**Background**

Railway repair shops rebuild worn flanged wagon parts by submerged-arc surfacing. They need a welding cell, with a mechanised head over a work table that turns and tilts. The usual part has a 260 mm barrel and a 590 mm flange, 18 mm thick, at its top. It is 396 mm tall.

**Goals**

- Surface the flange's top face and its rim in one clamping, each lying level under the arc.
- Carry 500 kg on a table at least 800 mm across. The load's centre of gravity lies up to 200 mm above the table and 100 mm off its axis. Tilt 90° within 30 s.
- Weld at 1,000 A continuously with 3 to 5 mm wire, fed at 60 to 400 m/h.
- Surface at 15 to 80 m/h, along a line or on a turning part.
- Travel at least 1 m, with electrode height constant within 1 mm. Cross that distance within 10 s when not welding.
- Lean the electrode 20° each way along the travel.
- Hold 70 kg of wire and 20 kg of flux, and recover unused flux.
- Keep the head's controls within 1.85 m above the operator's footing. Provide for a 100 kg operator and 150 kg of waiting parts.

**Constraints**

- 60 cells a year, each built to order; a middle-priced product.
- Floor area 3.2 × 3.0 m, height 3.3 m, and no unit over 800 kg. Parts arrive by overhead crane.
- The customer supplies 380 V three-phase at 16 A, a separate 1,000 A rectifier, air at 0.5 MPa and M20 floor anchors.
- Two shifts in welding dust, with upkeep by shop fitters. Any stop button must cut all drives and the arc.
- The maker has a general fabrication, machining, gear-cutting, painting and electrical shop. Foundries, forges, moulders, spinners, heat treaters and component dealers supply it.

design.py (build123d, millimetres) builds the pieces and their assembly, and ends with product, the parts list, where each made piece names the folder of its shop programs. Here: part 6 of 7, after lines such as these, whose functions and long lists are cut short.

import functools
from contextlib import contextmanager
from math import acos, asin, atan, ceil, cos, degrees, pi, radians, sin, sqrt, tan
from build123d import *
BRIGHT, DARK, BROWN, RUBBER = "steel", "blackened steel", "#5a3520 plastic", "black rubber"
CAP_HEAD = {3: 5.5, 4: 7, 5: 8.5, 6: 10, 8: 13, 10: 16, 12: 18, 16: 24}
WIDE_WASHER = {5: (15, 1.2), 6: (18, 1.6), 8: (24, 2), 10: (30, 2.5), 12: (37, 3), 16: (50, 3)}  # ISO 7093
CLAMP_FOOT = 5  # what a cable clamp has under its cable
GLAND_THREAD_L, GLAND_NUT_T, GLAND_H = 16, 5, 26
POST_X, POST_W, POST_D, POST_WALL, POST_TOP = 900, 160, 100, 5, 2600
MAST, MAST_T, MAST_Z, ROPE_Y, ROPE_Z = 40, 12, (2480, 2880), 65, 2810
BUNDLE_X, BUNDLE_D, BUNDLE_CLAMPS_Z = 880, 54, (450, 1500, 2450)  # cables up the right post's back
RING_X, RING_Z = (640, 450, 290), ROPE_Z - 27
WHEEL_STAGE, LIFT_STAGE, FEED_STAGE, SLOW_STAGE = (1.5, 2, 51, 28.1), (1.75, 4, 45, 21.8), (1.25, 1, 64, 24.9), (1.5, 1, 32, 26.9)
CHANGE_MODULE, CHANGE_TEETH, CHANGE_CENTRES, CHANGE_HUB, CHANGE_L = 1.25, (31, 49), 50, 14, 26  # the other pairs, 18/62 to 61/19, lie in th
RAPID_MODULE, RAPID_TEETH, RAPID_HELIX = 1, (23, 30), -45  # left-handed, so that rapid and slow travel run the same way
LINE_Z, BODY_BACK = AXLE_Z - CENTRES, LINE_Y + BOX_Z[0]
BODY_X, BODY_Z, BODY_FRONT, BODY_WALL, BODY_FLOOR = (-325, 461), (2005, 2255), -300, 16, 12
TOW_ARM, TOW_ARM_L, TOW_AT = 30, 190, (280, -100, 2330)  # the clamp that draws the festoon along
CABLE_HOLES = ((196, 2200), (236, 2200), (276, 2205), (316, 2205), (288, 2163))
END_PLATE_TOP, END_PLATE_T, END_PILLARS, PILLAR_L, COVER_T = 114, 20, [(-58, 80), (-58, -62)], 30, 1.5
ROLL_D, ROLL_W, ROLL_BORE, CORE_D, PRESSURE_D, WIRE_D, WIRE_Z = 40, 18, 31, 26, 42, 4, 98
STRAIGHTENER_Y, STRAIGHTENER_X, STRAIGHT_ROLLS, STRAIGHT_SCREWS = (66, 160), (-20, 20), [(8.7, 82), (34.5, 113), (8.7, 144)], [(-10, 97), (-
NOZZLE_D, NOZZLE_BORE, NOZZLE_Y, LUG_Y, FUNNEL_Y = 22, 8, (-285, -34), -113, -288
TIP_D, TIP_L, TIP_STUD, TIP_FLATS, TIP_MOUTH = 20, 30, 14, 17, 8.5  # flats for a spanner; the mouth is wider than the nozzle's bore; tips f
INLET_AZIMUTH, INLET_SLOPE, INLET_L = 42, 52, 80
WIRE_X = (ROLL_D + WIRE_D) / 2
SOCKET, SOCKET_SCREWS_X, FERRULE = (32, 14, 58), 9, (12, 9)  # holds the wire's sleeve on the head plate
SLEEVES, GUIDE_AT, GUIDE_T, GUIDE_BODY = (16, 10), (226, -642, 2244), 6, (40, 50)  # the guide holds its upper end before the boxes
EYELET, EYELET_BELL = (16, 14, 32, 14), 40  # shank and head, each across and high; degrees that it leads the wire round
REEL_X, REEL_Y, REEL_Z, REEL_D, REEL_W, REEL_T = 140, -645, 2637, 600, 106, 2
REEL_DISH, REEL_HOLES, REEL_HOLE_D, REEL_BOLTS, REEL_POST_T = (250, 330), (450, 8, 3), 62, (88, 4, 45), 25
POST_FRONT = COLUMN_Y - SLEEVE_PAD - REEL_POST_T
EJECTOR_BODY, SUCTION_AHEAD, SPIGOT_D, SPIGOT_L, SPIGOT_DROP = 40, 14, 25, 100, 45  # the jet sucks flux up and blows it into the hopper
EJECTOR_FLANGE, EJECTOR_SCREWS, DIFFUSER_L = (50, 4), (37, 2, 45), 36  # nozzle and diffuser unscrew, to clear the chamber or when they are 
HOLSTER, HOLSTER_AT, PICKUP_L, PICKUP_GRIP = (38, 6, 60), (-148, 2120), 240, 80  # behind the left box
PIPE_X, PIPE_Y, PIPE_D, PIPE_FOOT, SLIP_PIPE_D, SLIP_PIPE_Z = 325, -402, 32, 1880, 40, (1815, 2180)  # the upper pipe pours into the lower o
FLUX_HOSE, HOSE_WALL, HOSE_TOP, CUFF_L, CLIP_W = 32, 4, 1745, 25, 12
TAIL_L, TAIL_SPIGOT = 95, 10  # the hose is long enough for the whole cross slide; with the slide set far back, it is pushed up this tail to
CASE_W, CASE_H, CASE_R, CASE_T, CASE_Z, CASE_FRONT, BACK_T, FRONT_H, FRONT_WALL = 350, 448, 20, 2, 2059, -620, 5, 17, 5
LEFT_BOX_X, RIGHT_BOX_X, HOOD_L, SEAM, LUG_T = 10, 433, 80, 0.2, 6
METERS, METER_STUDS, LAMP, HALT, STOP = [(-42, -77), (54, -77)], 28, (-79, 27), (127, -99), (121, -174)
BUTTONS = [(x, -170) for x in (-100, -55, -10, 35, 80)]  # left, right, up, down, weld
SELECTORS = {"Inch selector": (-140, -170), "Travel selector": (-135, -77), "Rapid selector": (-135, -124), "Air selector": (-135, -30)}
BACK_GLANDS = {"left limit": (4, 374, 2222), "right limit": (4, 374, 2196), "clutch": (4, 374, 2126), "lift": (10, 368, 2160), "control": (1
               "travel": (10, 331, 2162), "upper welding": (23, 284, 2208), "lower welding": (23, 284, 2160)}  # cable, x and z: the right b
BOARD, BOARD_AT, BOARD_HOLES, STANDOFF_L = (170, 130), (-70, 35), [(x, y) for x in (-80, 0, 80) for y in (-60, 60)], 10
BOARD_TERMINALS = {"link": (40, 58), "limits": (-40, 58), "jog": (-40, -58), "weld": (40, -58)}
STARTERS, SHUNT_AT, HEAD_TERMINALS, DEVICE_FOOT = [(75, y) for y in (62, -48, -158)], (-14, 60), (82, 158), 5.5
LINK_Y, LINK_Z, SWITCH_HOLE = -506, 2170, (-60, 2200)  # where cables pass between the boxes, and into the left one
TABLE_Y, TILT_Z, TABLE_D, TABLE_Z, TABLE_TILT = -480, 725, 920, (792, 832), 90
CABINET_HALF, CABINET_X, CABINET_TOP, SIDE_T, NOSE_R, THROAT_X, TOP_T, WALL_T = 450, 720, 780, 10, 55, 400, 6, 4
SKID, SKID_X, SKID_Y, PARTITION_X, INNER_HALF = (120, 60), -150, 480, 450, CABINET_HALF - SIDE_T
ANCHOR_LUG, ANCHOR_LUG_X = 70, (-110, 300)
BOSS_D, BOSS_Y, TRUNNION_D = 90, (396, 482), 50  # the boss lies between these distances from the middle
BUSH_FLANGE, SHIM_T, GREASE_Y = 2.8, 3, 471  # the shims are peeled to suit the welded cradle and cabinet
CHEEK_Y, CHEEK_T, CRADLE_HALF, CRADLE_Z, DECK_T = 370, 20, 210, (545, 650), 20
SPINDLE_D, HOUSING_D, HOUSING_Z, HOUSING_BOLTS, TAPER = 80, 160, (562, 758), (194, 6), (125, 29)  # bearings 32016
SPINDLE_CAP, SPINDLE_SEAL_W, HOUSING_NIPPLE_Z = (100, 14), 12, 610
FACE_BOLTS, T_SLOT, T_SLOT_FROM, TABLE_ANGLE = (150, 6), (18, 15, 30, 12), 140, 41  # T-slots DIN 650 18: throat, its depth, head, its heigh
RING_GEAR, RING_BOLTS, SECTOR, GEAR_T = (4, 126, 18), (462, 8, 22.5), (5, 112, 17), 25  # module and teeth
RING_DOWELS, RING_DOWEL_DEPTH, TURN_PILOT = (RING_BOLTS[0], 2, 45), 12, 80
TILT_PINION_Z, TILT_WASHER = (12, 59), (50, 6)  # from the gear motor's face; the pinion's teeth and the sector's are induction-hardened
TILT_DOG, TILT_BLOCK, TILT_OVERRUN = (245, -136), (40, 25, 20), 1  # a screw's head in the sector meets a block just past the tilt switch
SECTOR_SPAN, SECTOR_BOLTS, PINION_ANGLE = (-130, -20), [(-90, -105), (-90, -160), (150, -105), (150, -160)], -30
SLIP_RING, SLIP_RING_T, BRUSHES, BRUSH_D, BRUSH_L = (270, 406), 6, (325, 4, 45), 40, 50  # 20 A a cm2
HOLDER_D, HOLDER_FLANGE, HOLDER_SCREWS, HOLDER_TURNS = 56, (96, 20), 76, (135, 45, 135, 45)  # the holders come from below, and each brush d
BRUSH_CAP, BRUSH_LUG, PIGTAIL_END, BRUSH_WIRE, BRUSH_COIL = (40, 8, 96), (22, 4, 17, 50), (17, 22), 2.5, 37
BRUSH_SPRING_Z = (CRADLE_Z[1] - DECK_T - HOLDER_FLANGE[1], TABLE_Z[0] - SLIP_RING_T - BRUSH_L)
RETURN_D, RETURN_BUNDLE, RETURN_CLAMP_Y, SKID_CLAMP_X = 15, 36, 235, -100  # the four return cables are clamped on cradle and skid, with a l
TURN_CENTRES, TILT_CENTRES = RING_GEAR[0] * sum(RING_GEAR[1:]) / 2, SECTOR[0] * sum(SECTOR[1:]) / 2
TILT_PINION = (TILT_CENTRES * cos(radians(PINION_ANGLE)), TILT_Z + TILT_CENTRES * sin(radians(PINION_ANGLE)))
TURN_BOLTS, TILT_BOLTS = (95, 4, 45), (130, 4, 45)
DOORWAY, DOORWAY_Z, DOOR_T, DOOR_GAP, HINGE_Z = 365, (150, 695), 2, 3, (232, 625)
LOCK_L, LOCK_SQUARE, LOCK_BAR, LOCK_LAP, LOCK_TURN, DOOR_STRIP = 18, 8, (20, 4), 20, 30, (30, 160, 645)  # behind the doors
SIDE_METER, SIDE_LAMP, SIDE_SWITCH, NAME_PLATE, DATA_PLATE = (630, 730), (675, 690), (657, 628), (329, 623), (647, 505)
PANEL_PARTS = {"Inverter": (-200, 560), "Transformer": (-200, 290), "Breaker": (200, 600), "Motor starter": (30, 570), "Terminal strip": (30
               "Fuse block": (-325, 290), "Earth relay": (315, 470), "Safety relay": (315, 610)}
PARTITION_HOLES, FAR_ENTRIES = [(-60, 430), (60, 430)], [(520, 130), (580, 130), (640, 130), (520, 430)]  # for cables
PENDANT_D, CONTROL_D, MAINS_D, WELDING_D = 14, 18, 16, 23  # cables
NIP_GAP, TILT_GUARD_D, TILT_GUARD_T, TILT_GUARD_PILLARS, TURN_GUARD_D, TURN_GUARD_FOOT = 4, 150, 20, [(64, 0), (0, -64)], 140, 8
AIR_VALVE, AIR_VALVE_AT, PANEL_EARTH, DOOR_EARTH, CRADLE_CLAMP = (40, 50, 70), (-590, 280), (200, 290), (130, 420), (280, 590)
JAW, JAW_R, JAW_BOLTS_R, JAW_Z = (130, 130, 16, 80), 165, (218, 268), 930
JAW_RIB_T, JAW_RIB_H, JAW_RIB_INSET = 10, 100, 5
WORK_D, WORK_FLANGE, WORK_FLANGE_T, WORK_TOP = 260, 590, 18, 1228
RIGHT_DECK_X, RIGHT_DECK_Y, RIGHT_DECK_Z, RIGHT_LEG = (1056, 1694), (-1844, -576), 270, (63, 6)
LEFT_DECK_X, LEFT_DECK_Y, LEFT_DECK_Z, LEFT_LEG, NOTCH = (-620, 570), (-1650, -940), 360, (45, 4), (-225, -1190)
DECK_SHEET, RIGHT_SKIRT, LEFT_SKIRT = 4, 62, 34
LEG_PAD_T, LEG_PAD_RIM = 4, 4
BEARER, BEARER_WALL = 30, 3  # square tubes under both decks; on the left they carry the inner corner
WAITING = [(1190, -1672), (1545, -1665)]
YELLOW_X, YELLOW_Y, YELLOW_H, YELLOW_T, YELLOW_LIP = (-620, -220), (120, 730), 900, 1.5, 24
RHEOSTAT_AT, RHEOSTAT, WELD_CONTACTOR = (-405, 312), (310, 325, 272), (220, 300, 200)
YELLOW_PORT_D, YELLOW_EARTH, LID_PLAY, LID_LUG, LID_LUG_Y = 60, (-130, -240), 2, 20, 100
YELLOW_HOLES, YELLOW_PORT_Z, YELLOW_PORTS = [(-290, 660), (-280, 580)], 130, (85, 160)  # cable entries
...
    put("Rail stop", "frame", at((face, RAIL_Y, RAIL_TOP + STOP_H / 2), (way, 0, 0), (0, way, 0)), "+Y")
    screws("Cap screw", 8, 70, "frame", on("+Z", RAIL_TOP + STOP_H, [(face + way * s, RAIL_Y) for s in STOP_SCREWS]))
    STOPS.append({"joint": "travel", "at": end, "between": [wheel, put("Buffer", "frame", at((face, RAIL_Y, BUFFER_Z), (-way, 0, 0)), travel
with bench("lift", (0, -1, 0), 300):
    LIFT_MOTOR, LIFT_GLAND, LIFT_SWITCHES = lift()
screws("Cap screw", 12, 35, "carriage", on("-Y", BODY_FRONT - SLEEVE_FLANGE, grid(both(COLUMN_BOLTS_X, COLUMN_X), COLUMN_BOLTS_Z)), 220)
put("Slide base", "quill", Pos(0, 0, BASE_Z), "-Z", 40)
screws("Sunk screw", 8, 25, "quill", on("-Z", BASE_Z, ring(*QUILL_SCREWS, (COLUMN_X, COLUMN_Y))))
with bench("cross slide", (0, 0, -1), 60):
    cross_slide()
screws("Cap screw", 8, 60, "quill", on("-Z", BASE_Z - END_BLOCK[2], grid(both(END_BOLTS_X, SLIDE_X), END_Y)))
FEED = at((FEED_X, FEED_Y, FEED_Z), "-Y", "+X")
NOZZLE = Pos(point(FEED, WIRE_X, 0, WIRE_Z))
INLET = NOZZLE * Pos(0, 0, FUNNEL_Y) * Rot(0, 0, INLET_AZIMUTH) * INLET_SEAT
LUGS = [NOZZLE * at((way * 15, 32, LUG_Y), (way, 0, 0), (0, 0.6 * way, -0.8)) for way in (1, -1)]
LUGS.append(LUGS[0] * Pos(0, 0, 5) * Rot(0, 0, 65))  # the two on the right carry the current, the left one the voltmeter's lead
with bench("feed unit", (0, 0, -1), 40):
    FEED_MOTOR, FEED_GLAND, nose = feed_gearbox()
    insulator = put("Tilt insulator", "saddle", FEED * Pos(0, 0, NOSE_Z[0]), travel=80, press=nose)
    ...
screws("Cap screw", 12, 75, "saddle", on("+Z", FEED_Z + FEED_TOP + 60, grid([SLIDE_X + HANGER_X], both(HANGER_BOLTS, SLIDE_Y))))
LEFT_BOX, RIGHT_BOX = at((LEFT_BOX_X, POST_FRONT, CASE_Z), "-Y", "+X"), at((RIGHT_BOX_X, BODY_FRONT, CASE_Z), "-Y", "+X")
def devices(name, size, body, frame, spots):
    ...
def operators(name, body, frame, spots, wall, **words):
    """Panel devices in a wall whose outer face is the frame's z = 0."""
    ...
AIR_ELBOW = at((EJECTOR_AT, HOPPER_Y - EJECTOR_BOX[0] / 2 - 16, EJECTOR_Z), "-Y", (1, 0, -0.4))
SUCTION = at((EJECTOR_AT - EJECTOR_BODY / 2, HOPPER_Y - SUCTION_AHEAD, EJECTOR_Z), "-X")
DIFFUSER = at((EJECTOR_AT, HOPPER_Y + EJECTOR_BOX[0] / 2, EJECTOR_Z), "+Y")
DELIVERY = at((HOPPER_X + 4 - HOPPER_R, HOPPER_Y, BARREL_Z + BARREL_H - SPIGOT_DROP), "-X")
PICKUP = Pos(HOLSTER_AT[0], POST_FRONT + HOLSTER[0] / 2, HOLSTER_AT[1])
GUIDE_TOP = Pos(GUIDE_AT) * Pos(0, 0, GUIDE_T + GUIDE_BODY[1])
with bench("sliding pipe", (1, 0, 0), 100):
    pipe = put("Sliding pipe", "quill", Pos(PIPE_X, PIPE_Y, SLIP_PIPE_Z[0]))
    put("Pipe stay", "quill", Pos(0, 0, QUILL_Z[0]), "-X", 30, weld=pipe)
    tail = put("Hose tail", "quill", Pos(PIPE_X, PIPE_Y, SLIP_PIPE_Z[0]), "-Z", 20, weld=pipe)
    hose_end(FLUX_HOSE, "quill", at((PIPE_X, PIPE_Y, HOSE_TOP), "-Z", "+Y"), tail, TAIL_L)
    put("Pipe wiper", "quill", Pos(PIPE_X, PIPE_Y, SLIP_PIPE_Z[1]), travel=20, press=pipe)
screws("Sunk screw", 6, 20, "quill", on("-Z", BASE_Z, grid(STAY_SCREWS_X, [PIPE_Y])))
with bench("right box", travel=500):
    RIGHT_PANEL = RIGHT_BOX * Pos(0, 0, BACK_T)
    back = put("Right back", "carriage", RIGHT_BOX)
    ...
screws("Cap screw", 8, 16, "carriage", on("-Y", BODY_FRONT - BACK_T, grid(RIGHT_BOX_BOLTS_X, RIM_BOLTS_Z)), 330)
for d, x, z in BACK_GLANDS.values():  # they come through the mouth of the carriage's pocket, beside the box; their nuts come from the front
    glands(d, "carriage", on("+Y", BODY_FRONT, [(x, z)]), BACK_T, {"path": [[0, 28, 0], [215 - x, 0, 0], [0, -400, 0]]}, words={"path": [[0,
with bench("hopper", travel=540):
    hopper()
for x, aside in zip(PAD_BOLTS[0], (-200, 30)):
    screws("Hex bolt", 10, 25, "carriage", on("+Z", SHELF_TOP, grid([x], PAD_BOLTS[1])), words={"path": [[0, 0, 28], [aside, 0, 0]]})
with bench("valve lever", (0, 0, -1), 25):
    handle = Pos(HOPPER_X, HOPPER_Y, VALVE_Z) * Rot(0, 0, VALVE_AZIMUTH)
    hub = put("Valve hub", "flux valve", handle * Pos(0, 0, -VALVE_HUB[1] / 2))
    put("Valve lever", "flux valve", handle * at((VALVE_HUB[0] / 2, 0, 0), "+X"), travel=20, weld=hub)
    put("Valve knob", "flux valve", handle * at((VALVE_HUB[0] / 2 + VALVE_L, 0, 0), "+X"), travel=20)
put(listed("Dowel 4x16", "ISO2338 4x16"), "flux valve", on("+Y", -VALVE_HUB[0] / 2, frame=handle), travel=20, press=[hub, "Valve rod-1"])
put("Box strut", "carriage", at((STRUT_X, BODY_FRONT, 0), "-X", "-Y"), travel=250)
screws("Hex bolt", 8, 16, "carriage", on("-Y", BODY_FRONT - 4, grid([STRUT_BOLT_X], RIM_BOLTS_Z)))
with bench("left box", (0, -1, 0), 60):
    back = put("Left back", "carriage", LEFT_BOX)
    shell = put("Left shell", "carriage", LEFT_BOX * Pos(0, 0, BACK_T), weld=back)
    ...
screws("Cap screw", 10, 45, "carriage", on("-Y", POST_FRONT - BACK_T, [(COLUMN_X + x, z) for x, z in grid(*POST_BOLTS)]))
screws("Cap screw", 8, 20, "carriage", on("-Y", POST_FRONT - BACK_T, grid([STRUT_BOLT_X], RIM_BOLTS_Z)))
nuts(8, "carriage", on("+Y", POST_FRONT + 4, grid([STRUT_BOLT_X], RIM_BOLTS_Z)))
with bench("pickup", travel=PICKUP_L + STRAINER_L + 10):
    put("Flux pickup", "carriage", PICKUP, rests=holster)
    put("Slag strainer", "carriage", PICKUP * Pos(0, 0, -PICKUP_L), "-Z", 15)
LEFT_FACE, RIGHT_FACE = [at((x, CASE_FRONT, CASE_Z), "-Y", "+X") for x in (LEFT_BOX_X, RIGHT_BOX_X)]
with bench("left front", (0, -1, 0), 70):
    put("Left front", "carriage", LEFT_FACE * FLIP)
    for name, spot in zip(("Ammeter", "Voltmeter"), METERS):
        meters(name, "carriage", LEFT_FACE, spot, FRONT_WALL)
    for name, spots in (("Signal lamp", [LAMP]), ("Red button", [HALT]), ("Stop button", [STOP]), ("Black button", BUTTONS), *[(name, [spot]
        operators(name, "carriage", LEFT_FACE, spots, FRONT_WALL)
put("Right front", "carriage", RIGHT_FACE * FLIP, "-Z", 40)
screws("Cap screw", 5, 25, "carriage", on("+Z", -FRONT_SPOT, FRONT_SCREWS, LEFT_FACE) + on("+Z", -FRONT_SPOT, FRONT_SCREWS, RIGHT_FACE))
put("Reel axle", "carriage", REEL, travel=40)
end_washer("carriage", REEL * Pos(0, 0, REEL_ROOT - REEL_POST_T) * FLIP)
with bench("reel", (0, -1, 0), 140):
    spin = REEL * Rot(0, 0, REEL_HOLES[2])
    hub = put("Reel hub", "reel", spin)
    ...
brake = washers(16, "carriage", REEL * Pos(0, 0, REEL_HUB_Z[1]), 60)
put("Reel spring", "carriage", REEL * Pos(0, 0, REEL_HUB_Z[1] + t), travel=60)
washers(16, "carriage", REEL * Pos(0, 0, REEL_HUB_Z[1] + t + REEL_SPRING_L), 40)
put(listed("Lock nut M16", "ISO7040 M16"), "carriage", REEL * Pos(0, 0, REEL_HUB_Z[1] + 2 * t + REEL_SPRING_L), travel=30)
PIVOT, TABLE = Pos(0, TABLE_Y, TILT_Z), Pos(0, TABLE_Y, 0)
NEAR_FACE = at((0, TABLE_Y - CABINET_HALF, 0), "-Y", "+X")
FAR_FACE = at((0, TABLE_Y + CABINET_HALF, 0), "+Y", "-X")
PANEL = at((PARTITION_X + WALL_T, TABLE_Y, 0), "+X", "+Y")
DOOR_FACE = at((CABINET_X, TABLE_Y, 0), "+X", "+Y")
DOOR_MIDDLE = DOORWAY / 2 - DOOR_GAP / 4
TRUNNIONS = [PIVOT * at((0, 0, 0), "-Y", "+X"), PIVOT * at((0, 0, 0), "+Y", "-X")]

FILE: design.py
def cabinet():
    skids = put("Skid", "frame", [at((SKID_X, y, SKID[1] / 2), "+X", "+Y") for y in both(SKID_Y, TABLE_Y)][0])
    members = put("Cross member", "frame", [at((x, TABLE_Y - SKID_Y + SKID[0] / 2, SKID[1] / 2), "+Y", "+X") for x in (THROAT_X + SKID[0] / 2, CABINET_X - SKID[0] / 2)], weld=skids)
    skids = [skids, put("Skid", "frame", at((SKID_X, TABLE_Y + SKID_Y, SKID[1] / 2), "+X", "+Y"), "+X", weld=members)]
    for way, skid in zip((-1, 1), skids):
        lugs = [Pos(x, TABLE_Y + way * (SKID_Y - (SKID[0] + ANCHOR_LUG) / 2), 0) for x in ANCHOR_LUG_X]
        MOUNTED.extend(put("Anchor lug", "frame", lugs, weld=skid))
    sides = [put("Near side plate", "frame", NEAR_FACE * Pos(0, 0, -SIDE_T), "+Y", weld=skids[0]), put("Far side plate", "frame", NEAR_FACE * Pos(0, 0, -2 * CABINET_HALF), "+Y", weld=skids[1])]
    put("Cabinet floor", "frame", TABLE * Pos(0, 0, SKID[1]), travel=800, weld=sides)
    walls = [put(name, "frame", face * Pos(0, 0, -WALL_T), "+Y", 800, weld=sides) for name, face in (("Partition", PANEL), ("Door frame", DOOR_FACE))]
    stop = put("Door stop", "frame", DOOR_FACE * Pos(0, 0, -2 * WALL_T), "-Z", 30, weld=walls[1])
    keepers = put("Lock keeper", "frame", on("-Z", -WALL_T, grid([DOOR_MIDDLE + HANDLE[0]], (DOORWAY_Z[0] - LOCK_LAP / 2, DOORWAY_Z[1] + LOCK_LAP / 2)), DOOR_FACE), travel=20, weld=walls[1])
    radius, angle = TILT_DOG
    dog = TRUNNIONS[0] * Rot(0, 0, angle + TABLE_TILT + TILT_OVERRUN) * Pos(radius, CAP_HEAD[16] / 2, TILT_BLOCK[2] / 2 - INNER_HALF)
    put("Tilt stop", "frame", dog * at((0, 0, 0), "+Y", "-X"), "+Y", 20, weld=sides[1])
    put("Cabinet top", "frame", TABLE * Pos(0, 0, CABINET_TOP), weld=sides)
    bosses = []
    for way, side, axis in zip((-1, 1), sides, TRUNNIONS):
        bosses.append(put("Trunnion boss", "frame", axis, weld=side))
        y = TABLE_Y + way * CABINET_HALF
        put("Edge bar", "frame", at((24, y + way * 15, SLANT - 24 + 8), (1, 0, -1), (-way, 0, -way)), "+Y", 40, weld=side)
        put("Boss rib", "frame", at((BOSS_D / 2 + 1, y, TILT_Z - 5 * way), (0, 0, way), "+X"), "+Y", 40, weld=side)
    for axis, boss in zip(TRUNNIONS, bosses):
        put("Trunnion bush", "frame", axis, "-Z", 90, press=boss)
        put("Grease cup", "frame", axis * at((0, BOSS_D / 2, GREASE_Y), "+Y"), travel=20)
    cable_clamps(RETURN_BUNDLE, "frame", at((SKID_CLAMP_X, TABLE_Y + SKID_Y, SKID[1]), "+Z", "+Y"), skids[1])
    earth("cabinet", "frame", PANEL * Pos(*PANEL_EARTH), walls[0])
    devices("Air valve", AIR_VALVE, "frame", FAR_FACE, [AIR_VALVE_AT])
    glands(PENDANT_D, "frame", on("-Z", -WALL_T, PARTITION_HOLES[:1], PANEL), WALL_T)
    grommets(36, "frame", on("+Z", 0, PARTITION_HOLES[1:], PANEL), walls[0])
    entries = on("+Y", TABLE_Y + CABINET_HALF, FAR_ENTRIES)
    grommets(36, "frame", entries[::3], sides[1])
    for d, entry in zip((CONTROL_D, MAINS_D), entries[1:]):
        glands(d, "frame", [entry], SIDE_T, words={"path": [[0, -200, 0], [0, 0, 120], [250, 0, 0]]})
    put("Speed meter", "frame", NEAR_FACE * Pos(*SIDE_METER), travel=60)
    put("Meter ring", "frame", on("-Z", -SIDE_T, [SIDE_METER], NEAR_FACE), words={"path": [[0, 200, 0], [0, 0, -120], [200, 0, 0]]})
    for name, spot in (("Signal lamp", SIDE_LAMP), ("Mains switch", SIDE_SWITCH)):
        operators(name, "frame", NEAR_FACE, [spot], SIDE_T, path=[[0, 200, 0], [0, 0, -100], [200, 0, 0]])
    for name, size in PANEL_SIZES.items():
        devices(name, size, "frame", PANEL, [PANEL_PARTS[name]])
    for name, spot in (("Name plate", NAME_PLATE), ("Data plate", DATA_PLATE)):
        put(name, "frame", NEAR_FACE * Pos(*spot), travel=20, glue=sides[0])
    return walls[1], stop, keepers[1]


def hung(name, way, door_frame):
    """A door's leaf with its hinges and its earth stud; gives the leaf, and the place of a hinge."""
    face = DOOR_FACE * Pos(way * DOOR_MIDDLE, 0, 0)
    leaf = put(name.capitalize(), name, face * Pos(0, 0, -DOOR_T))
    for z in HINGE_Z:
        place = at((CABINET_X + 6, TABLE_Y + way * (DOORWAY - DOOR_GAP / 2), z), (0, 0, -way), "+X")
        pin, eye = unit([("Hinge pin", "frame"), ("Hinge eye", name)], place, "+X", 30)
        join(eye, leaf, "weld")
        join(pin, door_frame, "weld")
    earth(name, name, face * Pos(way * DOOR_EARTH[0], DOOR_EARTH[1], -DOOR_T) * FLIP, leaf)
    return leaf, Pos(place.position)


def doors(door_frame, stop, keeper):
    """The right door is locked to the frame, and holds the left one shut."""
    put("Door magnet", "frame", on("+Z", -WALL_T, grid(both(30), [DOORWAY_Z[1] - 24]), DOOR_FACE), travel=20, glue=stop)
    axis = DOOR_FACE * Pos(DOOR_MIDDLE + HANDLE[0], HANDLE[1], 0)
    # The bar waits behind its keepers until the door brings the handle's square
    bar = put("Lock bar", "door lock", axis * Pos(0, 0, -LOCK_BACK - LOCK_BAR[1]), travel=100, words={"turn": {"at": point(axis, 0, 0, 0), "axis": [-1, 0, 0], "angle": LOCK_TURN}})
    with bench("right door", (1, 0, 0), 40):
        right, right_hinge = hung("right door", 1, door_frame)
        lock = unit([("Door lock", "right door"), ("Door handle", "door lock")], axis, travel=40)
        put("Ring nut", "right door", on("-Z", -DOOR_T, frame=axis), travel=30)
    way_in, behind = [[-40, 0, 0], [0, -2 * DOOR_MIDDLE - HANDLE[0] - 10, 0], [200, 0, 0]], on("-Z", -LOCK_BACK - LOCK_BAR[1], frame=axis)[0]
    washers(5, "door lock", behind, words={"path": way_in})
    screws("Cap screw", 5, 10, "door lock", behind * Pos(0, 0, WIDE_WASHER[5][1]), words={"path": way_in})
    with bench("left door", path=[[0, -DOOR_STRIP[0], 0], [80, 0, 0]], turn={"at": point(DOOR_FACE, 0, 0, -DOOR_T), "axis": [0, 0, 1], "angle": 10}):
        left, left_hinge = hung("left door", -1, door_frame)
        strip = put("Door strip", "left door", DOOR_FACE * Pos(0, 0, -2 * DOOR_T), "-Z", 20, weld=left)
    unlocked = {"door lock": LOCK_TURN}
    hinge("right door", "frame", right_hinge, range=[0, DOOR_OPEN[1]], holds_by=[bar, keeper], after=unlocked)
    hinge("door lock", "right door", axis, "-Z", range=[0, LOCK_TURN], holds_by=lock)
    hinge("left door", "frame", left_hinge, "-Z", range=[0, DOOR_OPEN[0]], holds_by=[strip, right], after={**unlocked, "right door": DOOR_OPEN[1]})


def cradle():
    deck = put("Cradle deck", "cradle", TABLE * Pos(0, 0, CRADLE_Z[1] - DECK_T))
    near = put("Near cheek", "cradle", TRUNNIONS[0] * Pos(0, 0, CHEEK_Y), weld=deck)
    far = put("Far cheek", "cradle", TRUNNIONS[0] * Pos(0, 0, -CHEEK_Y - CHEEK_T), "-Z", weld=deck)
    walls = put("Cradle wall", "cradle", [at((x, TABLE_Y - CHEEK_Y, (CRADLE_Z[0] + CRADLE_Z[1] - DECK_T) / 2), "+Y", "-Z") for x in both(CRADLE_HALF - 6)], "+X", weld=[deck, near, far])
    cable_clamps(10, "cradle", TABLE * at((CRADLE_HALF, *CRADLE_CLAMP), "+X", "+Y"), walls[1])
    cable_clamps(RETURN_BUNDLE, "cradle", on("-Z", CRADLE_Z[1] - DECK_T, [(0, RETURN_CLAMP_Y)], TABLE), deck)
    back = TRUNNIONS[0] * Pos(0, 0, -CHEEK_Y - CHEEK_T - GEAR_T)
    sector = put("Tilt sector", "cradle", back, "-Z", 30)
    screws("Cap screw", 12, 40, "cradle", on("-Z", 0, SECTOR_BOLTS, back))
    screws("Cap screw", 16, 20, "cradle", on("-Z", 0, [sector_point(*TILT_DOG)], back))
    with bench("spindle housing", travel=120):
        housing = put("Spindle housing", "cradle", TABLE)
        for place in TAPERS:
            put("Bearing cup", "cradle", place, travel=60, press=housing)
    screws("Cap screw", 10, 35, "cradle", on("+Z", CRADLE_Z[1] + 16, ring(*HOUSING_BOLTS), TABLE))
    nipple("cradle", on("-Y", 2 - HOUSING_D / 2, [(0, HOUSING_NIPPLE_Z)], TABLE))
    put("Brush holder", "cradle", HOLDERS, "-Z", 200)
    screws("Cap screw", 6, 35, "cradle", plain_washers(6, "cradle", on("-Z", BRUSH_SPRING_Z[0], holder_screws(), TABLE)))
    drive = TABLE * Pos(TURN_CENTRES, 0, CRADLE_Z[1])
    spin = drive * Rot(0, 0, 180 + (TABLE_ANGLE + 180 / RING_GEAR[1]) % (360 / RING_GEAR[1]) * -RING_GEAR[1] / RING_GEAR[2])
    motor = [copy_of("Turn gear motor", "cradle", drive), copy_of("Turn output", "table pinion", spin)]
    step(motor, [0, 0, 1], travel=40)
    screws("Cap screw", 8, 35, "cradle", on("-Z", -DECK_T, ring(*TURN_BOLTS), drive))
    top = drive * Pos(0, 0, 103)
    with bench("table guard", travel=50):
        foot = put("Guard foot", "cradle", top)
        for turn, side in ((Location(), "+Z"), (Pos(0, 0, GEAR_T) * Rot(180, 0, 0), "-Z")):
            put("Nip block", "cradle", top * Pos(0, 0, TURN_GUARD_FOOT) * turn, side, 20, weld=foot)
    screws("Sunk screw", 8, 20, "cradle", on("+Z", TURN_GUARD_FOOT, TURN_GUARD_SCREWS, top))
    gear = put("Table pinion", "table pinion", spin * Pos(0, 0, 112), travel=40, press=motor[1])
    hinge("table pinion", "cradle", drive)
    return sector, motor, gear


def table():
    spin = TABLE * Rot(0, 0, TABLE_ANGLE)
    put("Faceplate", "table", spin * Pos(0, 0, TABLE_Z[0]))
    spindle = put("Spindle", "table", spin, "-Z", 30)
    screws("Sunk screw", 12, 60, "table", on("+Z", TABLE_Z[1], ring(*FACE_BOLTS), spin))
    gear = put("Ring gear", "table", spin * Pos(0, 0, TABLE_Z[0] - GEAR_T), "-Z", 260)
    put(listed("Dowel 8x30", "ISO2338 8x30"), "table", on("-Z", TABLE_Z[0] + RING_DOWEL_DEPTH, ring(*RING_DOWELS), spin), travel=45, press=gear)
    screws("Cap screw", 10, 40, "table", on("-Z", TABLE_Z[0] - GEAR_T, ring(*RING_BOLTS), spin))
    put("Slip ring", "table", spin * Pos(0, 0, TABLE_Z[0]) * Rot(180, 0, 0), travel=260)
    screws("Sunk screw", 6, 16, "table", on("-Z", TABLE_Z[0] - SLIP_RING_T, ring(*SLIP_SCREWS), spin))
    put("Bearing cone", "table", TAPERS[0], "-Z", 220, press=spindle)
    return spindle, gear


def brushes():
    """They go in from below with the table in place, and come out the same way."""
    for k, (holder, lug) in enumerate(zip(HOLDERS, BRUSH_LUGS), 1):
        with bench(f"brush {k}", (0, 0, -1), 200):
            put("Brush cap", "cradle", holder * at((0, -BRUSH_CAP[2] / 2, -BRUSH_CAP[1] / 2), "+Y", "+X"))
            put("Pigtail end", "cradle", holder, travel=20)
            put("Brush lug", "cradle", lug, travel=20)
            screws("Hex bolt", 10, 25, "cradle", lug * Pos(0, 0, BRUSH_LUG[1]))
            put("Brush spring", "cradle", holder, travel=40)
            put("Brush", "cradle", holder * Pos(0, 0, BRUSH_SPRING_Z[1] - BRUSH_SPRING_Z[0]), travel=20)
        screws("Cap screw", 6, 20, "cradle", on("-Z", -BRUSH_CAP[1], ring(HOLDER_SCREWS, 2, 90), holder))


HOLDERS = [TABLE * Pos(*spot, BRUSH_SPRING_Z[0]) * Rot(0, 0, angle) for spot, angle in zip(ring(*BRUSHES), HOLDER_TURNS)]
BRUSH_LUGS = [TABLE * at((*spot, BRUSH_SPRING_Z[0] - BRUSH_CAP[1]), "-Z", way) for spot, way in zip(ring(*BRUSHES), ((-1, 1, 0), (1, 1, 0), (-0.4, 1, 0), (0.4, 1, 0)))]
TAPERS = [TABLE * Pos(0, 0, HOUSING_Z[1] - 13 - TAPER[1]), TABLE * Pos(0, 0, HOUSING_Z[0] + TAPER[1]) * FLIP]
DOOR_OPEN = (60, 100)
with bench("cabinet", (0, -1, 0), 1200):
    doors(*cabinet())
drive = at((TILT_PINION[0], TABLE_Y + CABINET_HALF, TILT_PINION[1]), "-Y", "+X")
spin = drive * Rot(0, 0, PINION_ANGLE + 180 - (180 / SECTOR[1] - PINION_ANGLE) % (360 / SECTOR[1]) * SECTOR[1] / SECTOR[2])
TILT_DRIVE = [copy_of("Tilt gear motor", "frame", drive), copy_of("Tilt output", "tilt pinion", spin)]
step(TILT_DRIVE, [0, 1, 0], travel=90)
screws("Hex bolt", 10, 25, "frame", on("+Z", SIDE_T, ring(*TILT_BOLTS), drive))
with bench("cradle", path=[[0, 0, -5], [-15, 0, -25], [-700, 0, 0]]):
    sector, TURN_DRIVE, table_pinion = cradle()
for axis in TRUNNIONS:
    put("Trunnion shim", "cradle", axis * Pos(0, 0, CHEEK_Y + CHEEK_T), "+Y", 100)
    put("Trunnion pin", "cradle", axis, travel=125)
    washers(16, "cradle", axis * Pos(0, 0, CHEEK_Y) * FLIP)
    screws("Hex bolt", 16, 30, "cradle", axis * Pos(0, 0, CHEEK_Y - WIDE_WASHER[16][1]) * FLIP)
from_below = {"path": [[0, -60, 0], [0, 0, -250], [-600, 0, 0]]}
tilt_pinion = put("Tilt pinion", "tilt pinion", spin * Pos(0, 0, TILT_PINION_Z[0]), words=from_below)
put("Pinion washer", "tilt pinion", spin * Pos(0, 0, TILT_PINION_Z[1]), words=from_below)
screws("Hex bolt", 12, 30, "tilt pinion", spin * Pos(0, 0, TILT_PINION_Z[1] + TILT_WASHER[1]), words=from_below)
put("Cover pillar", "frame", on("+Z", SIDE_T, TILT_GUARD_PILLARS, drive), words=from_below)
put("Tilt guard", "frame", drive * Pos(0, 0, SIDE_T + PILLAR_L), words=from_below)
screws("Cap screw", 6, 30, "frame", on("+Z", SIDE_T + PILLAR_L + TILT_GUARD_T, TILT_GUARD_PILLARS, drive), words=from_below)
TILT_SENSORS = on("+Y", TABLE_Y + CHEEK_Y + CHEEK_T + GEAR_T + 2.5, TILT_SWITCH_SPOTS)
put("Tilt switch", "frame", TILT_SENSORS, travel=40)
jam_nuts(12, 1, "frame", on("+Y", TABLE_Y + CABINET_HALF, TILT_SWITCH_SPOTS), 40)
with bench("table", travel=240):
    spindle, ring_gear = table()
spin = TABLE * Rot(0, 0, TABLE_ANGLE)
put("Bearing cone", "table", TAPERS[1], travel=60)
# Shims under the cap set the taper bearings' play; they aren't drawn
skirt = HOUSING_Z[0] - SPINDLE_CAP[1]
put("Spindle cap", "table", spin * Pos(0, 0, skirt), "-Z", 30)
screws("Cap screw", 10, 35, "table", on("-Z", skirt, ring(48, 3), spin))
seal(SPINDLE_CAP[0], TAPER[0], "cradle", TABLE * Pos(0, 0, skirt), "Spindle housing-1", "-Z", SPINDLE_SEAL_W)
brushes()
put("Workpiece", "table", spin * Pos(0, 0, TABLE_Z[1]), "-Y", 700)
for k in range(4):
    ray = spin * Rot(0, 0, 90 * k)
    for r in JAW_BOLTS_R:
        put("T-nut", "table", ray * Pos(r, 0, TABLE_Z[1] - T_SLOT[1]), "+X", 280)
    with bench(f"jaw {k + 1}", way_of(ray, "+X"), 100):
        heel = ray * at((JAW_R, JAW[3] / 2, TABLE_Z[1]), "-Y", "+X")
        jaw = put("Jaw", "table", heel)
        put("Jaw rib", "table", [heel * Pos(0, 0, z) for z in (JAW_RIB_INSET, JAW[3] - JAW_RIB_INSET - JAW_RIB_T)], (1, 1, 0), 30, weld=jaw)
        pad = ray * at((WORK_D / 2, 0, JAW_Z), "+X")
        jam_nuts(16, 2, "table", pad * Pos(0, 0, JAW_R + JAW[2] - WORK_D / 2), 20)
        put("Thrust pad", "table", pad, "-Z", 20, press=screws("Hex bolt", 16, 55, "table", pad * Pos(0, 0, 61)))
    screws("Hex bolt", 16, 40, "table", on("+Z", TABLE_Z[1] + JAW[2], grid(JAW_BOLTS_R, [0]), ray), 180)
put("Pendant", "frame", Pos(*PENDANT_AT, CABINET_TOP + TOP_T), rests="Cabinet top-1")
hinge("table tilt", "frame", PIVOT, "-Y", moves="cradle", range=[0, TABLE_TILT])
hinge("tilt pinion", "frame", drive)
hinge("table turn", "cradle", PIVOT, moves="table")
couple("tilt pinion", "table tilt", [tilt_pinion, sector], -SECTOR[1] / SECTOR[2])
couple("table pinion", "table turn", [table_pinion, ring_gear], -RING_GEAR[1] / RING_GEAR[2])


def yellow_port(way, k, dx=0, dz=0):
    """A cable's way out of the contactor cabinet, at the front (-1) or the back (1)."""
    return at((YELLOW_AT[0] - way * (YELLOW_W / 2 - YELLOW_PORTS[k]) + dx, YELLOW_AT[1] + way * YELLOW_L / 2, YELLOW_PORT_Z + 2 * YELLOW_T + dz), (0, way, 0))


def left_bearers(deck):
    """They lie against the skirts, and meet under the inner corner."""
    inset = DECK_SHEET + BEARER / 2
    front = put("Front bearer", "frame", at((FRONT_BEARER_X[0], LEFT_DECK_Y[0] + inset, BEARER_Z), "+X", "+Y"), "-Y", 40, weld=deck)
    cross = put("Cross bearer", "frame", at((NOTCH[0] - inset, CROSS_BEARER_Y[0], BEARER_Z), "+Y", "+X"), "+Y", 40, weld=[deck, front])
    put("Back bearer", "frame", at((BACK_BEARER_X[0], NOTCH[1] - inset, BEARER_Z), "+X", "+Y"), "-Y", 40, weld=[deck, cross])


for name, deck_z, leg, corners in (
    ("Right", RIGHT_DECK_Z, RIGHT_LEG, list(zip(RIGHT_DECK_X + RIGHT_DECK_X[::-1], [RIGHT_DECK_Y[0]] * 2 + [RIGHT_DECK_Y[1]] * 2, range(4)))),
    ("Left", LEFT_DECK_Z, LEFT_LEG, [(LEFT_DECK_X[0], LEFT_DECK_Y[0], 0), (LEFT_DECK_X[1], LEFT_DECK_Y[0], 1), (LEFT_DECK_X[1], NOTCH[1], 2), (NOTCH[0], LEFT_DECK_Y[1], 2), (LEFT_DECK_X[0], LEFT_DECK_Y[1], 3)]),
):
    with bench(name.lower() + " platform", (0, -1, 0), 600):
        deck = put(name + " deck", "frame", Pos(0, 0, deck_z) * Rot(180, 0, 0))
        if name == "Left":
            left_bearers(deck)
        else:
            put("Right bearer", "frame", [at((RIGHT_BEARER_X[0], y, RIGHT_DECK_Z - DECK_SHEET - BEARER / 2), "+X", "+Y") for y in RIGHT_BEARER_Y], "-Y", 70, weld=deck)
        for x, y, quarter in corners:
            foot = Pos(x, y, 0) * Rot(0, 0, 90 * quarter) * Pos(-leg[1], -leg[1], 0)
            post = put(name + " leg", "frame", foot * Pos(0, 0, LEG_PAD_T), (-1, -1, 0), 40, weld=deck)
            MOUNTED.append(put(name + " pad", "frame", foot, "-Z", 20, weld=post))
put("Waiting part", "frame", on("+Z", RIGHT_DECK_Z, WAITING), rests="Right deck-1")
with bench("contactor cabinet", (0, 1, 0), 600):
    middle = Pos(*YELLOW_AT, 0)
    floor = put("Contactor floor", "frame", middle)
    MOUNTED.append(floor)
    inside = middle * Pos(0, 0, YELLOW_T)
    put(listed("Press stud M4x12", "STUD M4x12"), "frame", on("+Z", 0, device_holes(WELD_CONTACTOR, MIDDLE), middle), "-Z", 15, press=floor)
    earth("contactor", "frame", inside * Pos(*YELLOW_EARTH), floor)
    first = put("Contactor wall", "frame", middle * at((-YELLOW_W / 2, 0, 2 * YELLOW_T), "+X", "+Y"), "+Y", 40, weld=floor)
    side = middle * at((YELLOW_W / 2, 0, 2 * YELLOW_T), "-X", "-Y")
    with bench("hatch wall", travel=950):
        second = put("Hatch wall", "frame", side, weld=[floor, first])
        put(listed("Clinch nut M6", "CLINCH M6"), "frame", on("+Z", YELLOW_T, HATCH_SCREWS, side), travel=10, press=second)
    lugs = grid(both(LID_LUG_X), [LID_LUG_Y])
    for place, wall in zip(on("+Z", YELLOW_H - YELLOW_T - LID_LUG, lugs, middle), (first, second)):
        put("Lid lug", "frame", place, travel=30, weld=wall)
    lid_copy = put("Contactor lid", "frame", middle * Pos(0, 0, YELLOW_H) * Rot(180, 0, 0), "-Z", 40)
    screws("Pan screw", 6, 12, "frame", on("+Z", YELLOW_H, lugs, middle))
    grommets(36, "frame", on("+Z", YELLOW_H, YELLOW_HOLES), lid_copy)
    for way, wall in ((1, first), (-1, second)):
        grommets(YELLOW_PORT_D, "frame", [yellow_port(way, k) for k in range(2)], wall)
    put("Rheostat", "frame", Pos(*RHEOSTAT_AT, YELLOW_H), rests=lid_copy)
    put("Welding contactor", "frame", inside, words={"path": [[0, 0, 80], [400, 0, 0]]})
    nuts(4, "frame", on("+Z", DEVICE_FOOT, device_holes(WELD_CONTACTOR, MIDDLE), inside), words={"path": [[0, 0, 250], [400, 0, 0]]})
    put("Contactor hatch", "frame", side * Pos(0, 0, -HATCH_T), "-Z", 30)
    screws("Pan screw", 6, 12, "frame", on("-Z", -HATCH_T, HATCH_SCREWS, side))

# ---------------------------------------------------------------- cables

CABLES, EARTH_WIRE, PAIR = [], "#9ab52a plastic", WELDING_D / 2 + 0.5


def lay(d, *stations, finish=RUBBER):
    """A cable through points; a body's name holds for those after it. A place stands for a point that the cable passes along its z."""
    spots = []
    for station in stations:
        if isinstance(station, str):
            body = station
        else:
            spots.append((body, station.position, Vector(way_of(station))) if isinstance(station, Location) else (body, Vector(station), None))
    through = []
    for k, (body, here, way) in enumerate(spots):
        way = way or (here - spots[max(k - 1, 0)][1]).normalized() + (spots[k + 1][1] - here).normalized() if 0 < k < len(spots) - 1 else way
        way = way or (spots[1][1] - here if k == 0 else here - spots[k - 1][1])
        through.append([body, [round(v, 1) for v in here], [round(v, 3) for v in way.normalized()]])
    CABLES.append({"d": d, "finish": finish, "through": through})


def into(place):
    return place * FLIP


def terminal(frame, size, spot, end, k=0):
    """The k-th terminal from the middle, on the upper (1) or lower (-1) ledge of a device."""
    odd = max(int(size[0] // 16), 1) % 2
    return frame * Pos(spot[0] + 16 * k + (0 if odd else 8), spot[1] + 0.4 * end * size[1], 0.65 * size[2] - 3)


def festoon(shift):
    """The way up the right post, through the rings and the carriage's clamp, for one of five lines that run side by side."""
    high, behind = RING_Z - 1, POST_D + CLAMP_FOOT + BUNDLE_D / 2
    way = ["frame", *[at((BUNDLE_X, behind, z)) for z in (*BUNDLE_CLAMPS_Z, 2560)], (835, behind, 2800), (715, behind, 2872), (570, behind, 2862),
           "ring 1", (505, 110, 2815), at((RING_X[0], ROPE_Y, high), "+X"), (740, 65, 2690), (690, 65, 2590),
           "ring 2", (600, 65, 2660), at((RING_X[1], ROPE_Y, high), "-X"),
           "ring 3", at((RING_X[2], ROPE_Y, high), "-X"), (195, 115, 2785), (240, 165, 2740), (295, 130, 2630), "carriage", (278, 10, 2490), at(TOW_AT, "-Z")]
    return [Pos(shift) * s if isinstance(s, Location) else s if isinstance(s, str) else tuple(Vector(s) + shift) for s in way]

def head_wiring():
    strip = lambda end, k: terminal(RIGHT_PANEL, TERMINALS, HEAD_TERMINALS, end, k)
    starter = lambda n, end: terminal(RIGHT_PANEL, STARTER, STARTERS[n], end)
    hole = lambda n, dx=0, dz=0: at((CABLE_HOLES[n][0] + dx, BODY_BACK, CABLE_HOLES[n][1] + dz), "-Y")
    outer = lambda name: at((BACK_GLANDS[name][1], BODY_FRONT + GLAND_H, BACK_GLANDS[name][2]), "-Y")
    inward = lambda name: [outer(name), outer(name) * Pos(0, 0, GLAND_H + GLAND_THREAD_L)]
    outward = lambda name: [into(place) for place in inward(name)[::-1]]
    floor_gland = lambda box, spot: box * at((spot[0], -CASE_H / 2, BACK_T + spot[1]), "-Y")
    board = lambda name, dx=0: LEFT_BOX * Pos(*BOARD_AT, BACK_T + STANDOFF_L + 6) * Pos(*BOARD_TERMINALS[name]) * at((dx, 0, 0), (0, BOARD_TERMINALS[name][1], 0))
    shunt = lambda k: Pos(0, -12, 0) * at(terminal(RIGHT_PANEL, SHUNT, SHUNT_AT, -1, k).position, "-Z")
    behind = lambda spot, depth: into(LEFT_FACE * Pos(*spot, -depth))
    link = [at((RIGHT_BOX_X - CASE_W / 2, LINK_Y, LINK_Z), "-X"), at((LEFT_BOX_X + CASE_W / 2, LINK_Y, LINK_Z), "-X")]
    barrel = lambda lug: lug * at((56, 0, 12), "+X")

    lay(WELDING_D, *welding_feed(-1), *festoon(Vector(0, -PAIR, 0)), hole(2), *inward("upper welding"), at((278, -400, 2205), "-Y"), at((360, -468, 2200), "+X"), into(terminal(RIGHT_PANEL, SHUNT, SHUNT_AT, 1, 1)))
    lay(WELDING_D, *welding_feed(1), *festoon(Vector(0, PAIR, 0)), (284, -100, 2230), hole(4), *inward("lower welding"), at((278, -400, 2160), "-Y"), at((345, -460, 2168), "+X"), into(terminal(RIGHT_PANEL, SHUNT, SHUNT_AT, 1, -1)))
    lay(WELDING_D, "carriage", shunt(-1), floor_gland(RIGHT_BOX, WELDING_GLANDS[0]), "quill", (315, -290, 1630), (195, -235, 1445), "head", (195, -365, 1345), (210, -500, 1355), into(barrel(LUGS[0])))
    lay(WELDING_D, "carriage", shunt(1), floor_gland(RIGHT_BOX, WELDING_GLANDS[1]), "quill", (355, -275, 1630), (255, -225, 1440), "head", (265, -385, 1375), (230, -490, 1450), into(barrel(LUGS[2])))
    lay(CONTROL_D, *CONTROL_FEED, *festoon(Vector(17.5, 0, -17.5)), hole(3), *inward("control"), (385, -362, 2228), (440, -385, 2238), into(strip(1, -3)))
    lay(7, *EARTH_FEED, *festoon(Vector(-13, 19, 13)), (225, -110, 2215), hole(0, 0, -6), (250, -240, 2130), *inward("earth"), (358, -345, 2095), into(EARTHS["right box"]), finish=EARTH_WIRE)
    lay(14, "frame", (1300, 330, 7), (980, 300, 7), (560, 270, 7), (470, 110, 170), (490, 20, 272), into(air_port(1)))
    lay(14, "frame", air_port(-1), (675, 30, 220), (690, 120, 60), (800, 150, 70), (860, 140, 220), *festoon(Vector(-15, 0, 15)), (300, -135, 2272), (385, -165, 2305), (455, -230, 2350), (542, -330, 2385), (548, -385, 2530), (532, -415, 2655),
        (445, -455, 2750), into(AIR_ELBOW * at((42, 0, 14), "+X")))
    for n in range(3):
        lay(8, "carriage", strip(-1, n - 1), (560 - 25 * n, -415 - 15 * n, 2170 - 55 * n), into(starter(n, 1)))
    lay(10, "carriage", starter(0, -1), (470, -440, 2100), (385, -365, 2140), *outward("travel"), (290, -238, 2184), into(hole(1, 0, 5)), (320, -110, 2270), (430, -100, 2290), into(TRAVEL_GLAND))
    lay(10, "carriage", starter(1, -1), (470, -470, 2050), (398, -385, 2130), *outward("lift"), (330, -228, 2183), (250, -252, 2184), into(hole(0, 0, 5)), (198, -155, 2250), (185, -200, 2315), (130, -220, 2410), (0, -235, 2450), into(LIFT_GLAND))
    lay(10, "carriage", starter(2, -1), (460, -440, 1890), (330, -455, 1920), (278, -395, 1945), floor_gland(RIGHT_BOX, MOTOR_GLANDS[0]), (285, -325, 1560), "saddle", (230, -330, 1410), (40, -370, 1480), into(FEED_GLAND))
    for switch, way, name in zip(TRAVEL_SWITCHES, (-1, 1), ("left limit", "right limit")):
        lay(4, "carriage", switch * Pos(0, 0, 65), (200, -70 - 5 * way, 2280), hole(1, 4 * way, -6), (270, -240 - 3 * way, 2228), (340, -240 - 3 * way, 2226), *inward(name), (415, -358, 2245 + 5 * way), into(strip(1, -1 + max(way, 0))))
    clutch = PLACES["Clutch gland"][0]
    lay(4, "carriage", clutch * Pos(0, 0, 20), (590, -122, 2235), (480, -90, 2265), (300, -130, 2240), hole(1, 9, 0), (262, -245, 2135), (335, -235, 2128), *inward("clutch"), (420, -375, 2190), (490, -380, 2245), into(strip(1, 1)))
    for switch, way in zip(LIFT_SWITCHES, (1, -1)):
        lay(4, "carriage", switch * Pos(0, 0, 65), (-66, -425, SWITCH_HOLE[1] + 30 * way), at((SWITCH_HOLE[0] + 3 * way, POST_FRONT, SWITCH_HOLE[1]), "-Y"), (-85 + 5 * way, -510, 2175), into(board("limits", 5 * way)))
    lay(14, "carriage", strip(-1, -3), (420, -470, 2172), *link, (60, -512, 2195), into(board("link")))
    lay(4, "carriage", strip(-1, -2), (425, -485, 2180), *[Pos(0, -9, 0) * place for place in link], (0, -525, 2205), into(board("limits", 12)))
    starts = [board("jog", dx) for dx in (-20, -15, 0, 5)] + [board("weld", dx) for dx in (-8, -20, 10, 0)] + [board("jog", dx) for dx in (17, -10, 25)] + [board("weld", 20)]
    for spot, start in zip([*BUTTONS, LAMP, HALT, STOP, *SELECTORS.values()], starts):
        lay(4, "carriage", start, (LEFT_BOX_X + (spot[0] + BOARD_AT[0]) / 2, -520, CASE_Z + min(spot[1] + 35, -65)), into(behind(spot, 48)))
    lay(4, "carriage", terminal(RIGHT_PANEL, SHUNT, SHUNT_AT, -1, 1), (400, -440, 2130), *[Pos(0, 0, -9) * place for place in link], (40, -530, 2060), into(behind((METERS[0][0] + 14, METERS[0][1]), 52)))
    lay(4, "carriage", strip(-1, 3), (430, -480, 2195), *[Pos(0, 0, 9) * place for place in link], (110, -535, 2080), into(behind((METERS[1][0] + 14, METERS[1][1]), 52)))
    lay(10, "carriage", behind((METERS[1][0] - 14, METERS[1][1]), 52), (-10, -528, 1940), floor_gland(LEFT_BOX, LEFT_GLANDS[0]), (-135, -535, 1640), "head", (-120, -545, 1450), (20, -600, 1355), (115, -672, 1380), into(barrel(LUGS[1])))
    lay(4, "carriage", strip(-1, 2), (450, -410, 2110), (385, -352, 2082), into(EARTHS["right box"]), finish=EARTH_WIRE)
    lay(4, "carriage", strip(-1, 0), (430, -460, 2150), *[Pos(0, 9, 0) * place for place in link], (140, -540, 2050), into(EARTHS["left box"]), finish=EARTH_WIRE)
    tail_end = at((PIPE_X, PIPE_Y, SLIP_PIPE_Z[0] - TAIL_L), "-Z")
    lay(FLUX_HOSE + 2 * HOSE_WALL, "quill", tail_end, "head", at((350, -550, 1532), (-5, -6, -6.5)), into(INLET * Pos(0, 0, INLET_L)))
    lay(SPIGOT_D + 2 * HOSE_WALL, "carriage", DIFFUSER * Pos(0, 0, DIFFUSER_L), (205, -225, 2775), (70, -250, 2690), (-10, -325, 2605), into(DELIVERY * Pos(0, 0, SPIGOT_L)))
    lay(SPIGOT_D + 2 * HOSE_WALL, "carriage", SUCTION * Pos(0, 0, SPIGOT_L), (20, -400, 2775), (-70, -420, 2640), (-35, -500, 2485), (95, -540, 2465), (195, -545, 2600), (115, -548, 2755), (-50, -540, 2710), (-135, -470, 2460),
        into(PICKUP * Pos(0, 0, PICKUP_GRIP)))  # the pickup's hose hangs in a coil behind the reel
    # The live wire runs from the guide to the socket in two polyamide tubes, 16 x 2.5 and 10 x 2. The outer one, 390 long, hangs in the guide's gland; the inner one,
    # 470 long, stands in the socket and slides in it with lift, cross slide and tilt. They pass between the boxes, and are drawn stretching instead
    guide, gland = [into(Pos(GUIDE_AT) * Pos(0, 0, z)) for z in (GUIDE_T + GUIDE_BODY[1] - EYELET[1], -GLAND_H)]
    socket = into(NOZZLE * Pos(0, 0, STRAIGHTENER_Y[1] + SOCKET[1] - FERRULE[1] + 1))
    between = at((LEFT_BOX_X + CASE_W / 2 + 12, NOZZLE.position.Y, 1875), (-0.13, 0, -1))
    lay(WIRE_D, "carriage", at((REEL_X + REEL_DISH[0] / 2 + 25, REEL_Y, REEL_Z), "-Z"), into(GUIDE_TOP), gland, "saddle", between, "head", socket, into(NOZZLE * Pos(0, 0, NOZZLE_Y[0] - TIP_L - 20)), finish="copper")
    lay(SLEEVES[0], "carriage", guide, gland, "saddle", between)
    lay(SLEEVES[1], "carriage", gland, "saddle", between, "head", socket)


def panel_terminal(name, end, k=0):
    return terminal(PANEL, PANEL_SIZES[name], PANEL_PARTS[name], end, k)


def contactor_terminal(end, k):
    return terminal(Pos(*YELLOW_AT, YELLOW_T), WELD_CONTACTOR, (0, 0), end, k)


def far_entry(k):
    return at((FAR_ENTRIES[k][0], TABLE_Y + CABINET_HALF, FAR_ENTRIES[k][1]), "+Y")


def air_port(way):
    return FAR_FACE * Pos(*AIR_VALVE_AT, 22) * at((45 * way, 0, 0), (way, 0, 0))


def welding_feed(way):
    """One of the two cables from the contactor to the foot of the right post."""
    return ["frame", contactor_terminal(-1, 3 + way), (-350 + 15 * way, 240, 215), yellow_port(-1, 0, PAIR * way, -4), (-250, 70 - PAIR * way, 50), (-100, 110 - PAIR * way, PAIR), (600, 225 - PAIR * way, PAIR), (840, 185 - PAIR * way, 130)]


def rheostat_terminal(z):
    return at((RHEOSTAT_AT[0] + RHEOSTAT[0] / 2 - 30, RHEOSTAT_AT[1] + RHEOSTAT[1] / 2 + 24, YELLOW_H + z), "+Y")


def floor_wiring():
    through_partition = lambda k, dy=0, dz=0: PANEL * at((PARTITION_HOLES[k][0] + dy, PARTITION_HOLES[k][1] + dz, 0), "-Z")
    behind = lambda spot, depth, dx=0: into(NEAR_FACE * Pos(spot[0] + dx, spot[1], -depth))
    lay(MAINS_D, "frame", (560, 620, 8), (630, 200, 8), into(far_entry(2)), (670, -400, 160), (670, -760, 500), into(behind(SIDE_SWITCH, 48, 4)))
    lay(12, "frame", behind(SIDE_SWITCH, 48, -8), (640, -600, 690), (590, -300, 660), into(panel_terminal("Breaker", 1)))
    lay(12, "frame", panel_terminal("Breaker", -1), (590, -330, 450), into(panel_terminal("Terminal strip", 1, 2)))
    lay(10, "frame", panel_terminal("Terminal strip", 1, 0), (610, -440, 460), into(panel_terminal("Motor starter", 1)))
    lay(10, "frame", panel_terminal("Terminal strip", 1, -2), (660, -580, 480), into(panel_terminal("Inverter", 1)))
    for end, k in ((1, -1), (-1, 1)):  # the transformer's two sides, each through its fuses
        lay(8, "frame", panel_terminal("Terminal strip", end, -4), (640, -640, 290 + 70 * end), into(panel_terminal("Fuse block", 1, k)))
        lay(8, "frame", panel_terminal("Fuse block", -1, k), (590, -775, 270 + 30 * end), into(panel_terminal("Transformer", end, -3)))
    lay(7, "frame", panel_terminal("Terminal strip", 1, 3), (570, -280, 380), into(panel_terminal("Earth relay", -1)), finish=EARTH_WIRE)
    lay(4, "frame", panel_terminal("Terminal strip", 1, 1), (590, -310, 420), into(panel_terminal("Earth relay", 1, -2)))
    lay(4, "frame", panel_terminal("Earth relay", 1, -1), (600, -173, 536), into(panel_terminal("Safety relay", -1, -1)))  # from the strip, its leads run with the earth relay's
    lay(4, "frame", panel_terminal("Safety relay", 1, -1), (600, -206, 672), into(panel_terminal("Breaker", 1, 2)))
    lay(4, "frame", panel_terminal("Transformer", 1, -2), (620, -780, 520), into(behind(SIDE_LAMP, 48)))
    lay(4, "frame", panel_terminal("Inverter", 1, -2), (610, -760, 700), into(behind(SIDE_METER, 45)))
    lay(10, "frame", panel_terminal("Motor starter", -1), (560, -330, 480), far_entry(3), (500, 70, 280), (420, 65, 140), (315, 65, 165), into(TILT_GLAND))
    lay(10, "frame", panel_terminal("Inverter", -1), (590, -580, 440), through_partition(1), (330, -370, 200), (180, -260, 300), "cradle", TABLE * at((CRADLE_HALF + CLAMP_FOOT + 5, *CRADLE_CLAMP)), (262, -205, 700), into(TURN_GLAND))
    lay(PENDANT_D, "frame", Pos(*PENDANT_AT, CABINET_TOP + TOP_T) * at((-PENDANT[0] / 2 - 14, 0, 34), "-X"), (490, -940, 810), (485, -962, 740), (480, -958, 620), (440, -958, 420), (370, -1000, 150), (225, -1090, 8), (60, -1100, 10),
        (-60, -960, 90), (60, -740, 10), (330, -560, 250), into(through_partition(0)), (530, -500, 370), into(panel_terminal("Terminal strip", 1, -3)))
    lay(8, "frame", panel_terminal("Terminal strip", -1, 0), (525, -250, 160), far_entry(0), (440, 95, 10), (-150, 90, 10), (-290, 70, 110), into(yellow_port(-1, 0, 0, 16)), (-305, 240, 200), into(contactor_terminal(-1, 6)))
    core = CLAMP_FOOT + RETURN_BUNDLE / 2
    for k, ((x, y), holder, lug) in enumerate(zip(ring(*BRUSHES), HOLDERS, BRUSH_LUGS)):
        dx, dz = ring(RETURN_BUNDLE - RETURN_D, 4, 45)[k]
        coil = [holder * Pos(*ring(14, 1, 120 * n)[0], PIGTAIL_END[1] + 20 * n) for n in range(1, 5)]  # slack for the brush's wear
        lay(11, "cradle", holder * Pos(0, 0, PIGTAIL_END[1]), *[tuple(place.position) for place in coil], holder * Pos(0, 0, BRUSH_SPRING_Z[1] - BRUSH_SPRING_Z[0]), finish="copper")
        clamp = [TABLE * at((dx, along, CRADLE_Z[1] - DECK_T - core + dz), "+Y") for along in both(16, RETURN_CLAMP_Y)]
        under = [(1.1 * x, TABLE_Y + 20, 575), (0.6 * x, TABLE_Y + 125, 565)] if y < 0 else []
        lay(RETURN_D, "cradle", lug * at((BRUSH_LUG[3], 0, BRUSH_LUG[2] / 2), "+X"), *under, *clamp, TABLE * at((dx, 330 + dz, 510), "-Z"),
            "frame", (255 + dx, -170 + dz, 330), (320 + dx, -160 + dz, 160), (160, -35 - dx, 85 + dz), *[at((along, TABLE_Y + SKID_Y - dx, SKID[1] + core + dz), "-X") for along in both(16, SKID_CLAMP_X)[::-1]],
            (-300 - dx, -15 - dx, 85 + dz), into(yellow_port(-1, 1, -dx, dz)), (-380 - dx, 235, 215 + dz), into(contactor_terminal(-1, k - 5)))
    for k, way in grid((0, 1), (-1, 1)):
        x = yellow_port(1, k, PAIR * way).position.X
        lay(WELDING_D, "frame", contactor_terminal(1, 4 * k - 5 + way), (x + 15, 620, 215), yellow_port(1, k, PAIR * way), (x, 900, PAIR), (x, 1000, PAIR))
    lay(18, "frame", contactor_terminal(1, 5), at((*YELLOW_HOLES[0], YELLOW_H)), (-285, 610, 1025), into(rheostat_terminal(150)))
    lay(18, "frame", contactor_terminal(1, 3), at((*YELLOW_HOLES[1], YELLOW_H)), (-278, 555, 990), into(rheostat_terminal(110)))
    outside = lambda k, dx, dz: Pos(dx, 0, dz) * far_entry(k)
    for sensor, way in zip(TILT_SENSORS, (1, -1)):
        lay(4, "frame", sensor * Pos(0, 0, 65), (330, 110, 720 + 10 * way), (500, 75, 520), into(outside(3, 4 * way, 10)), (540, -300, 470), into(panel_terminal("Motor starter", -1, 1 + way)))
    lay(4, "frame", panel_terminal("Terminal strip", -1, 3), (560, -250, 200), outside(0, 0, 10), (560, 70, 190), into(terminal(FAR_FACE, AIR_VALVE, AIR_VALVE_AT, -1)))
    for way in (
        [(540, -340, 310), into(EARTHS["cabinet"])],
        [(560, -250, 170), outside(0, 10, 0), (690, 130, 50), (825, 115, 100), into(EARTHS["post"])],
        [(530, -250, 150), outside(0, 0, -10), (440, 105, 4), (-150, 100, 4), (-290, 65, 100), into(yellow_port(-1, 0, 12, 18)), (-430, 175, 90), into(EARTHS["contactor"])],
        *[[(640, TABLE_Y + 250 * side, 330), name, into(EARTHS[name])] for side, name in ((-1, "left door"), (1, "right door"))],
    ):
        lay(4, "frame", panel_terminal("Terminal strip", 1, 3), *way, finish=EARTH_WIRE)


CONTROL_FEED = ["frame", panel_terminal("Terminal strip", -1, 2), (575, -250, 180), far_entry(1), (680, 150, 70), (860, 160, 180)]
EARTH_FEED = ["frame", panel_terminal("Earth relay", 1), (580, -150, 380), (515, -150, 180), Pos(-10, 0, 0) * far_entry(0), (620, 175, 60), (835, 190, 200)]
TILT_GLAND = PLACES["Tilt gear motor"][0] * TILT_MOTOR * Pos(72, 0, 105)
TURN_GLAND = PLACES["Turn gear motor"][0] * TURN_MOTOR * Rot(0, 0, 25) * Pos(81, 0, 105)
head_wiring()
floor_wiring()

RAPID_RATIO = WHEEL_STAGE[2] / WHEEL_STAGE[1] * RAPID_TEETH[1] / RAPID_TEETH[0]
FEED_RATIO = FEED_STAGE[2] * CHANGE_TEETH[1] / CHANGE_TEETH[0]
TURN_RATIO, TILT_RATIO = 100 * RING_GEAR[1] / RING_GEAR[2], 300 * SECTOR[1] / SECTOR[2]
RIM_TILT, STICK_OUT = -5, 40  # surfacing the flange's rim, with the table tilted right over
WIRE_END = (FEED * Rot(0, 0, RIM_TILT) * Pos(WIRE_X, NOZZLE_Y[0] - TIP_L - STICK_OUT, WIRE_Z)).position
RIM_TRAVEL, RIM_LIFT = round(TILT_Z - WORK_TOP + WORK_FLANGE_T / 2 - WIRE_END.X), round(TILT_Z + WORK_FLANGE / 2 - WIRE_END.Z)


def travel_to(x):
    return {"travel": x, **{f"ring {k}": ring_at(k, x) for k in (1, 2, 3)}}


def weld(table, roll):
    """The part turns while wire runs off the reel and through the rolls."""
    return {"table turn": table, "feed": roll, "pressure roll": round(roll * ROLL_D / PRESSURE_D), "reel": round(-roll * ROLL_D / (REEL_DISH[0] + 50)), **{f"straightener {k}": round(1.5 * way * roll) for k, way in ((1, -1), (2, 1), (3, -1))}}


if __name__ == "__main__":
    assembly = Compound(children=[
        *[place * make_earth_stud() for place in PLACES["Earth stud"]],  # Earth stud
        *[place * make_earth_lug() for place in PLACES["Earth lug"]],  # Earth lug
        *[place * make_clutch_gland() for place in PLACES["Clutch gland"]],  # Clutch gland
        *[place * make_grease_nipple() for place in PLACES["Grease nipple"]],  # Grease nipple
        *[place * make_post() for place in PLACES["Post"]],  # Post
        *[place * make_post_foot() for place in PLACES["Post foot"]],  # Post foot
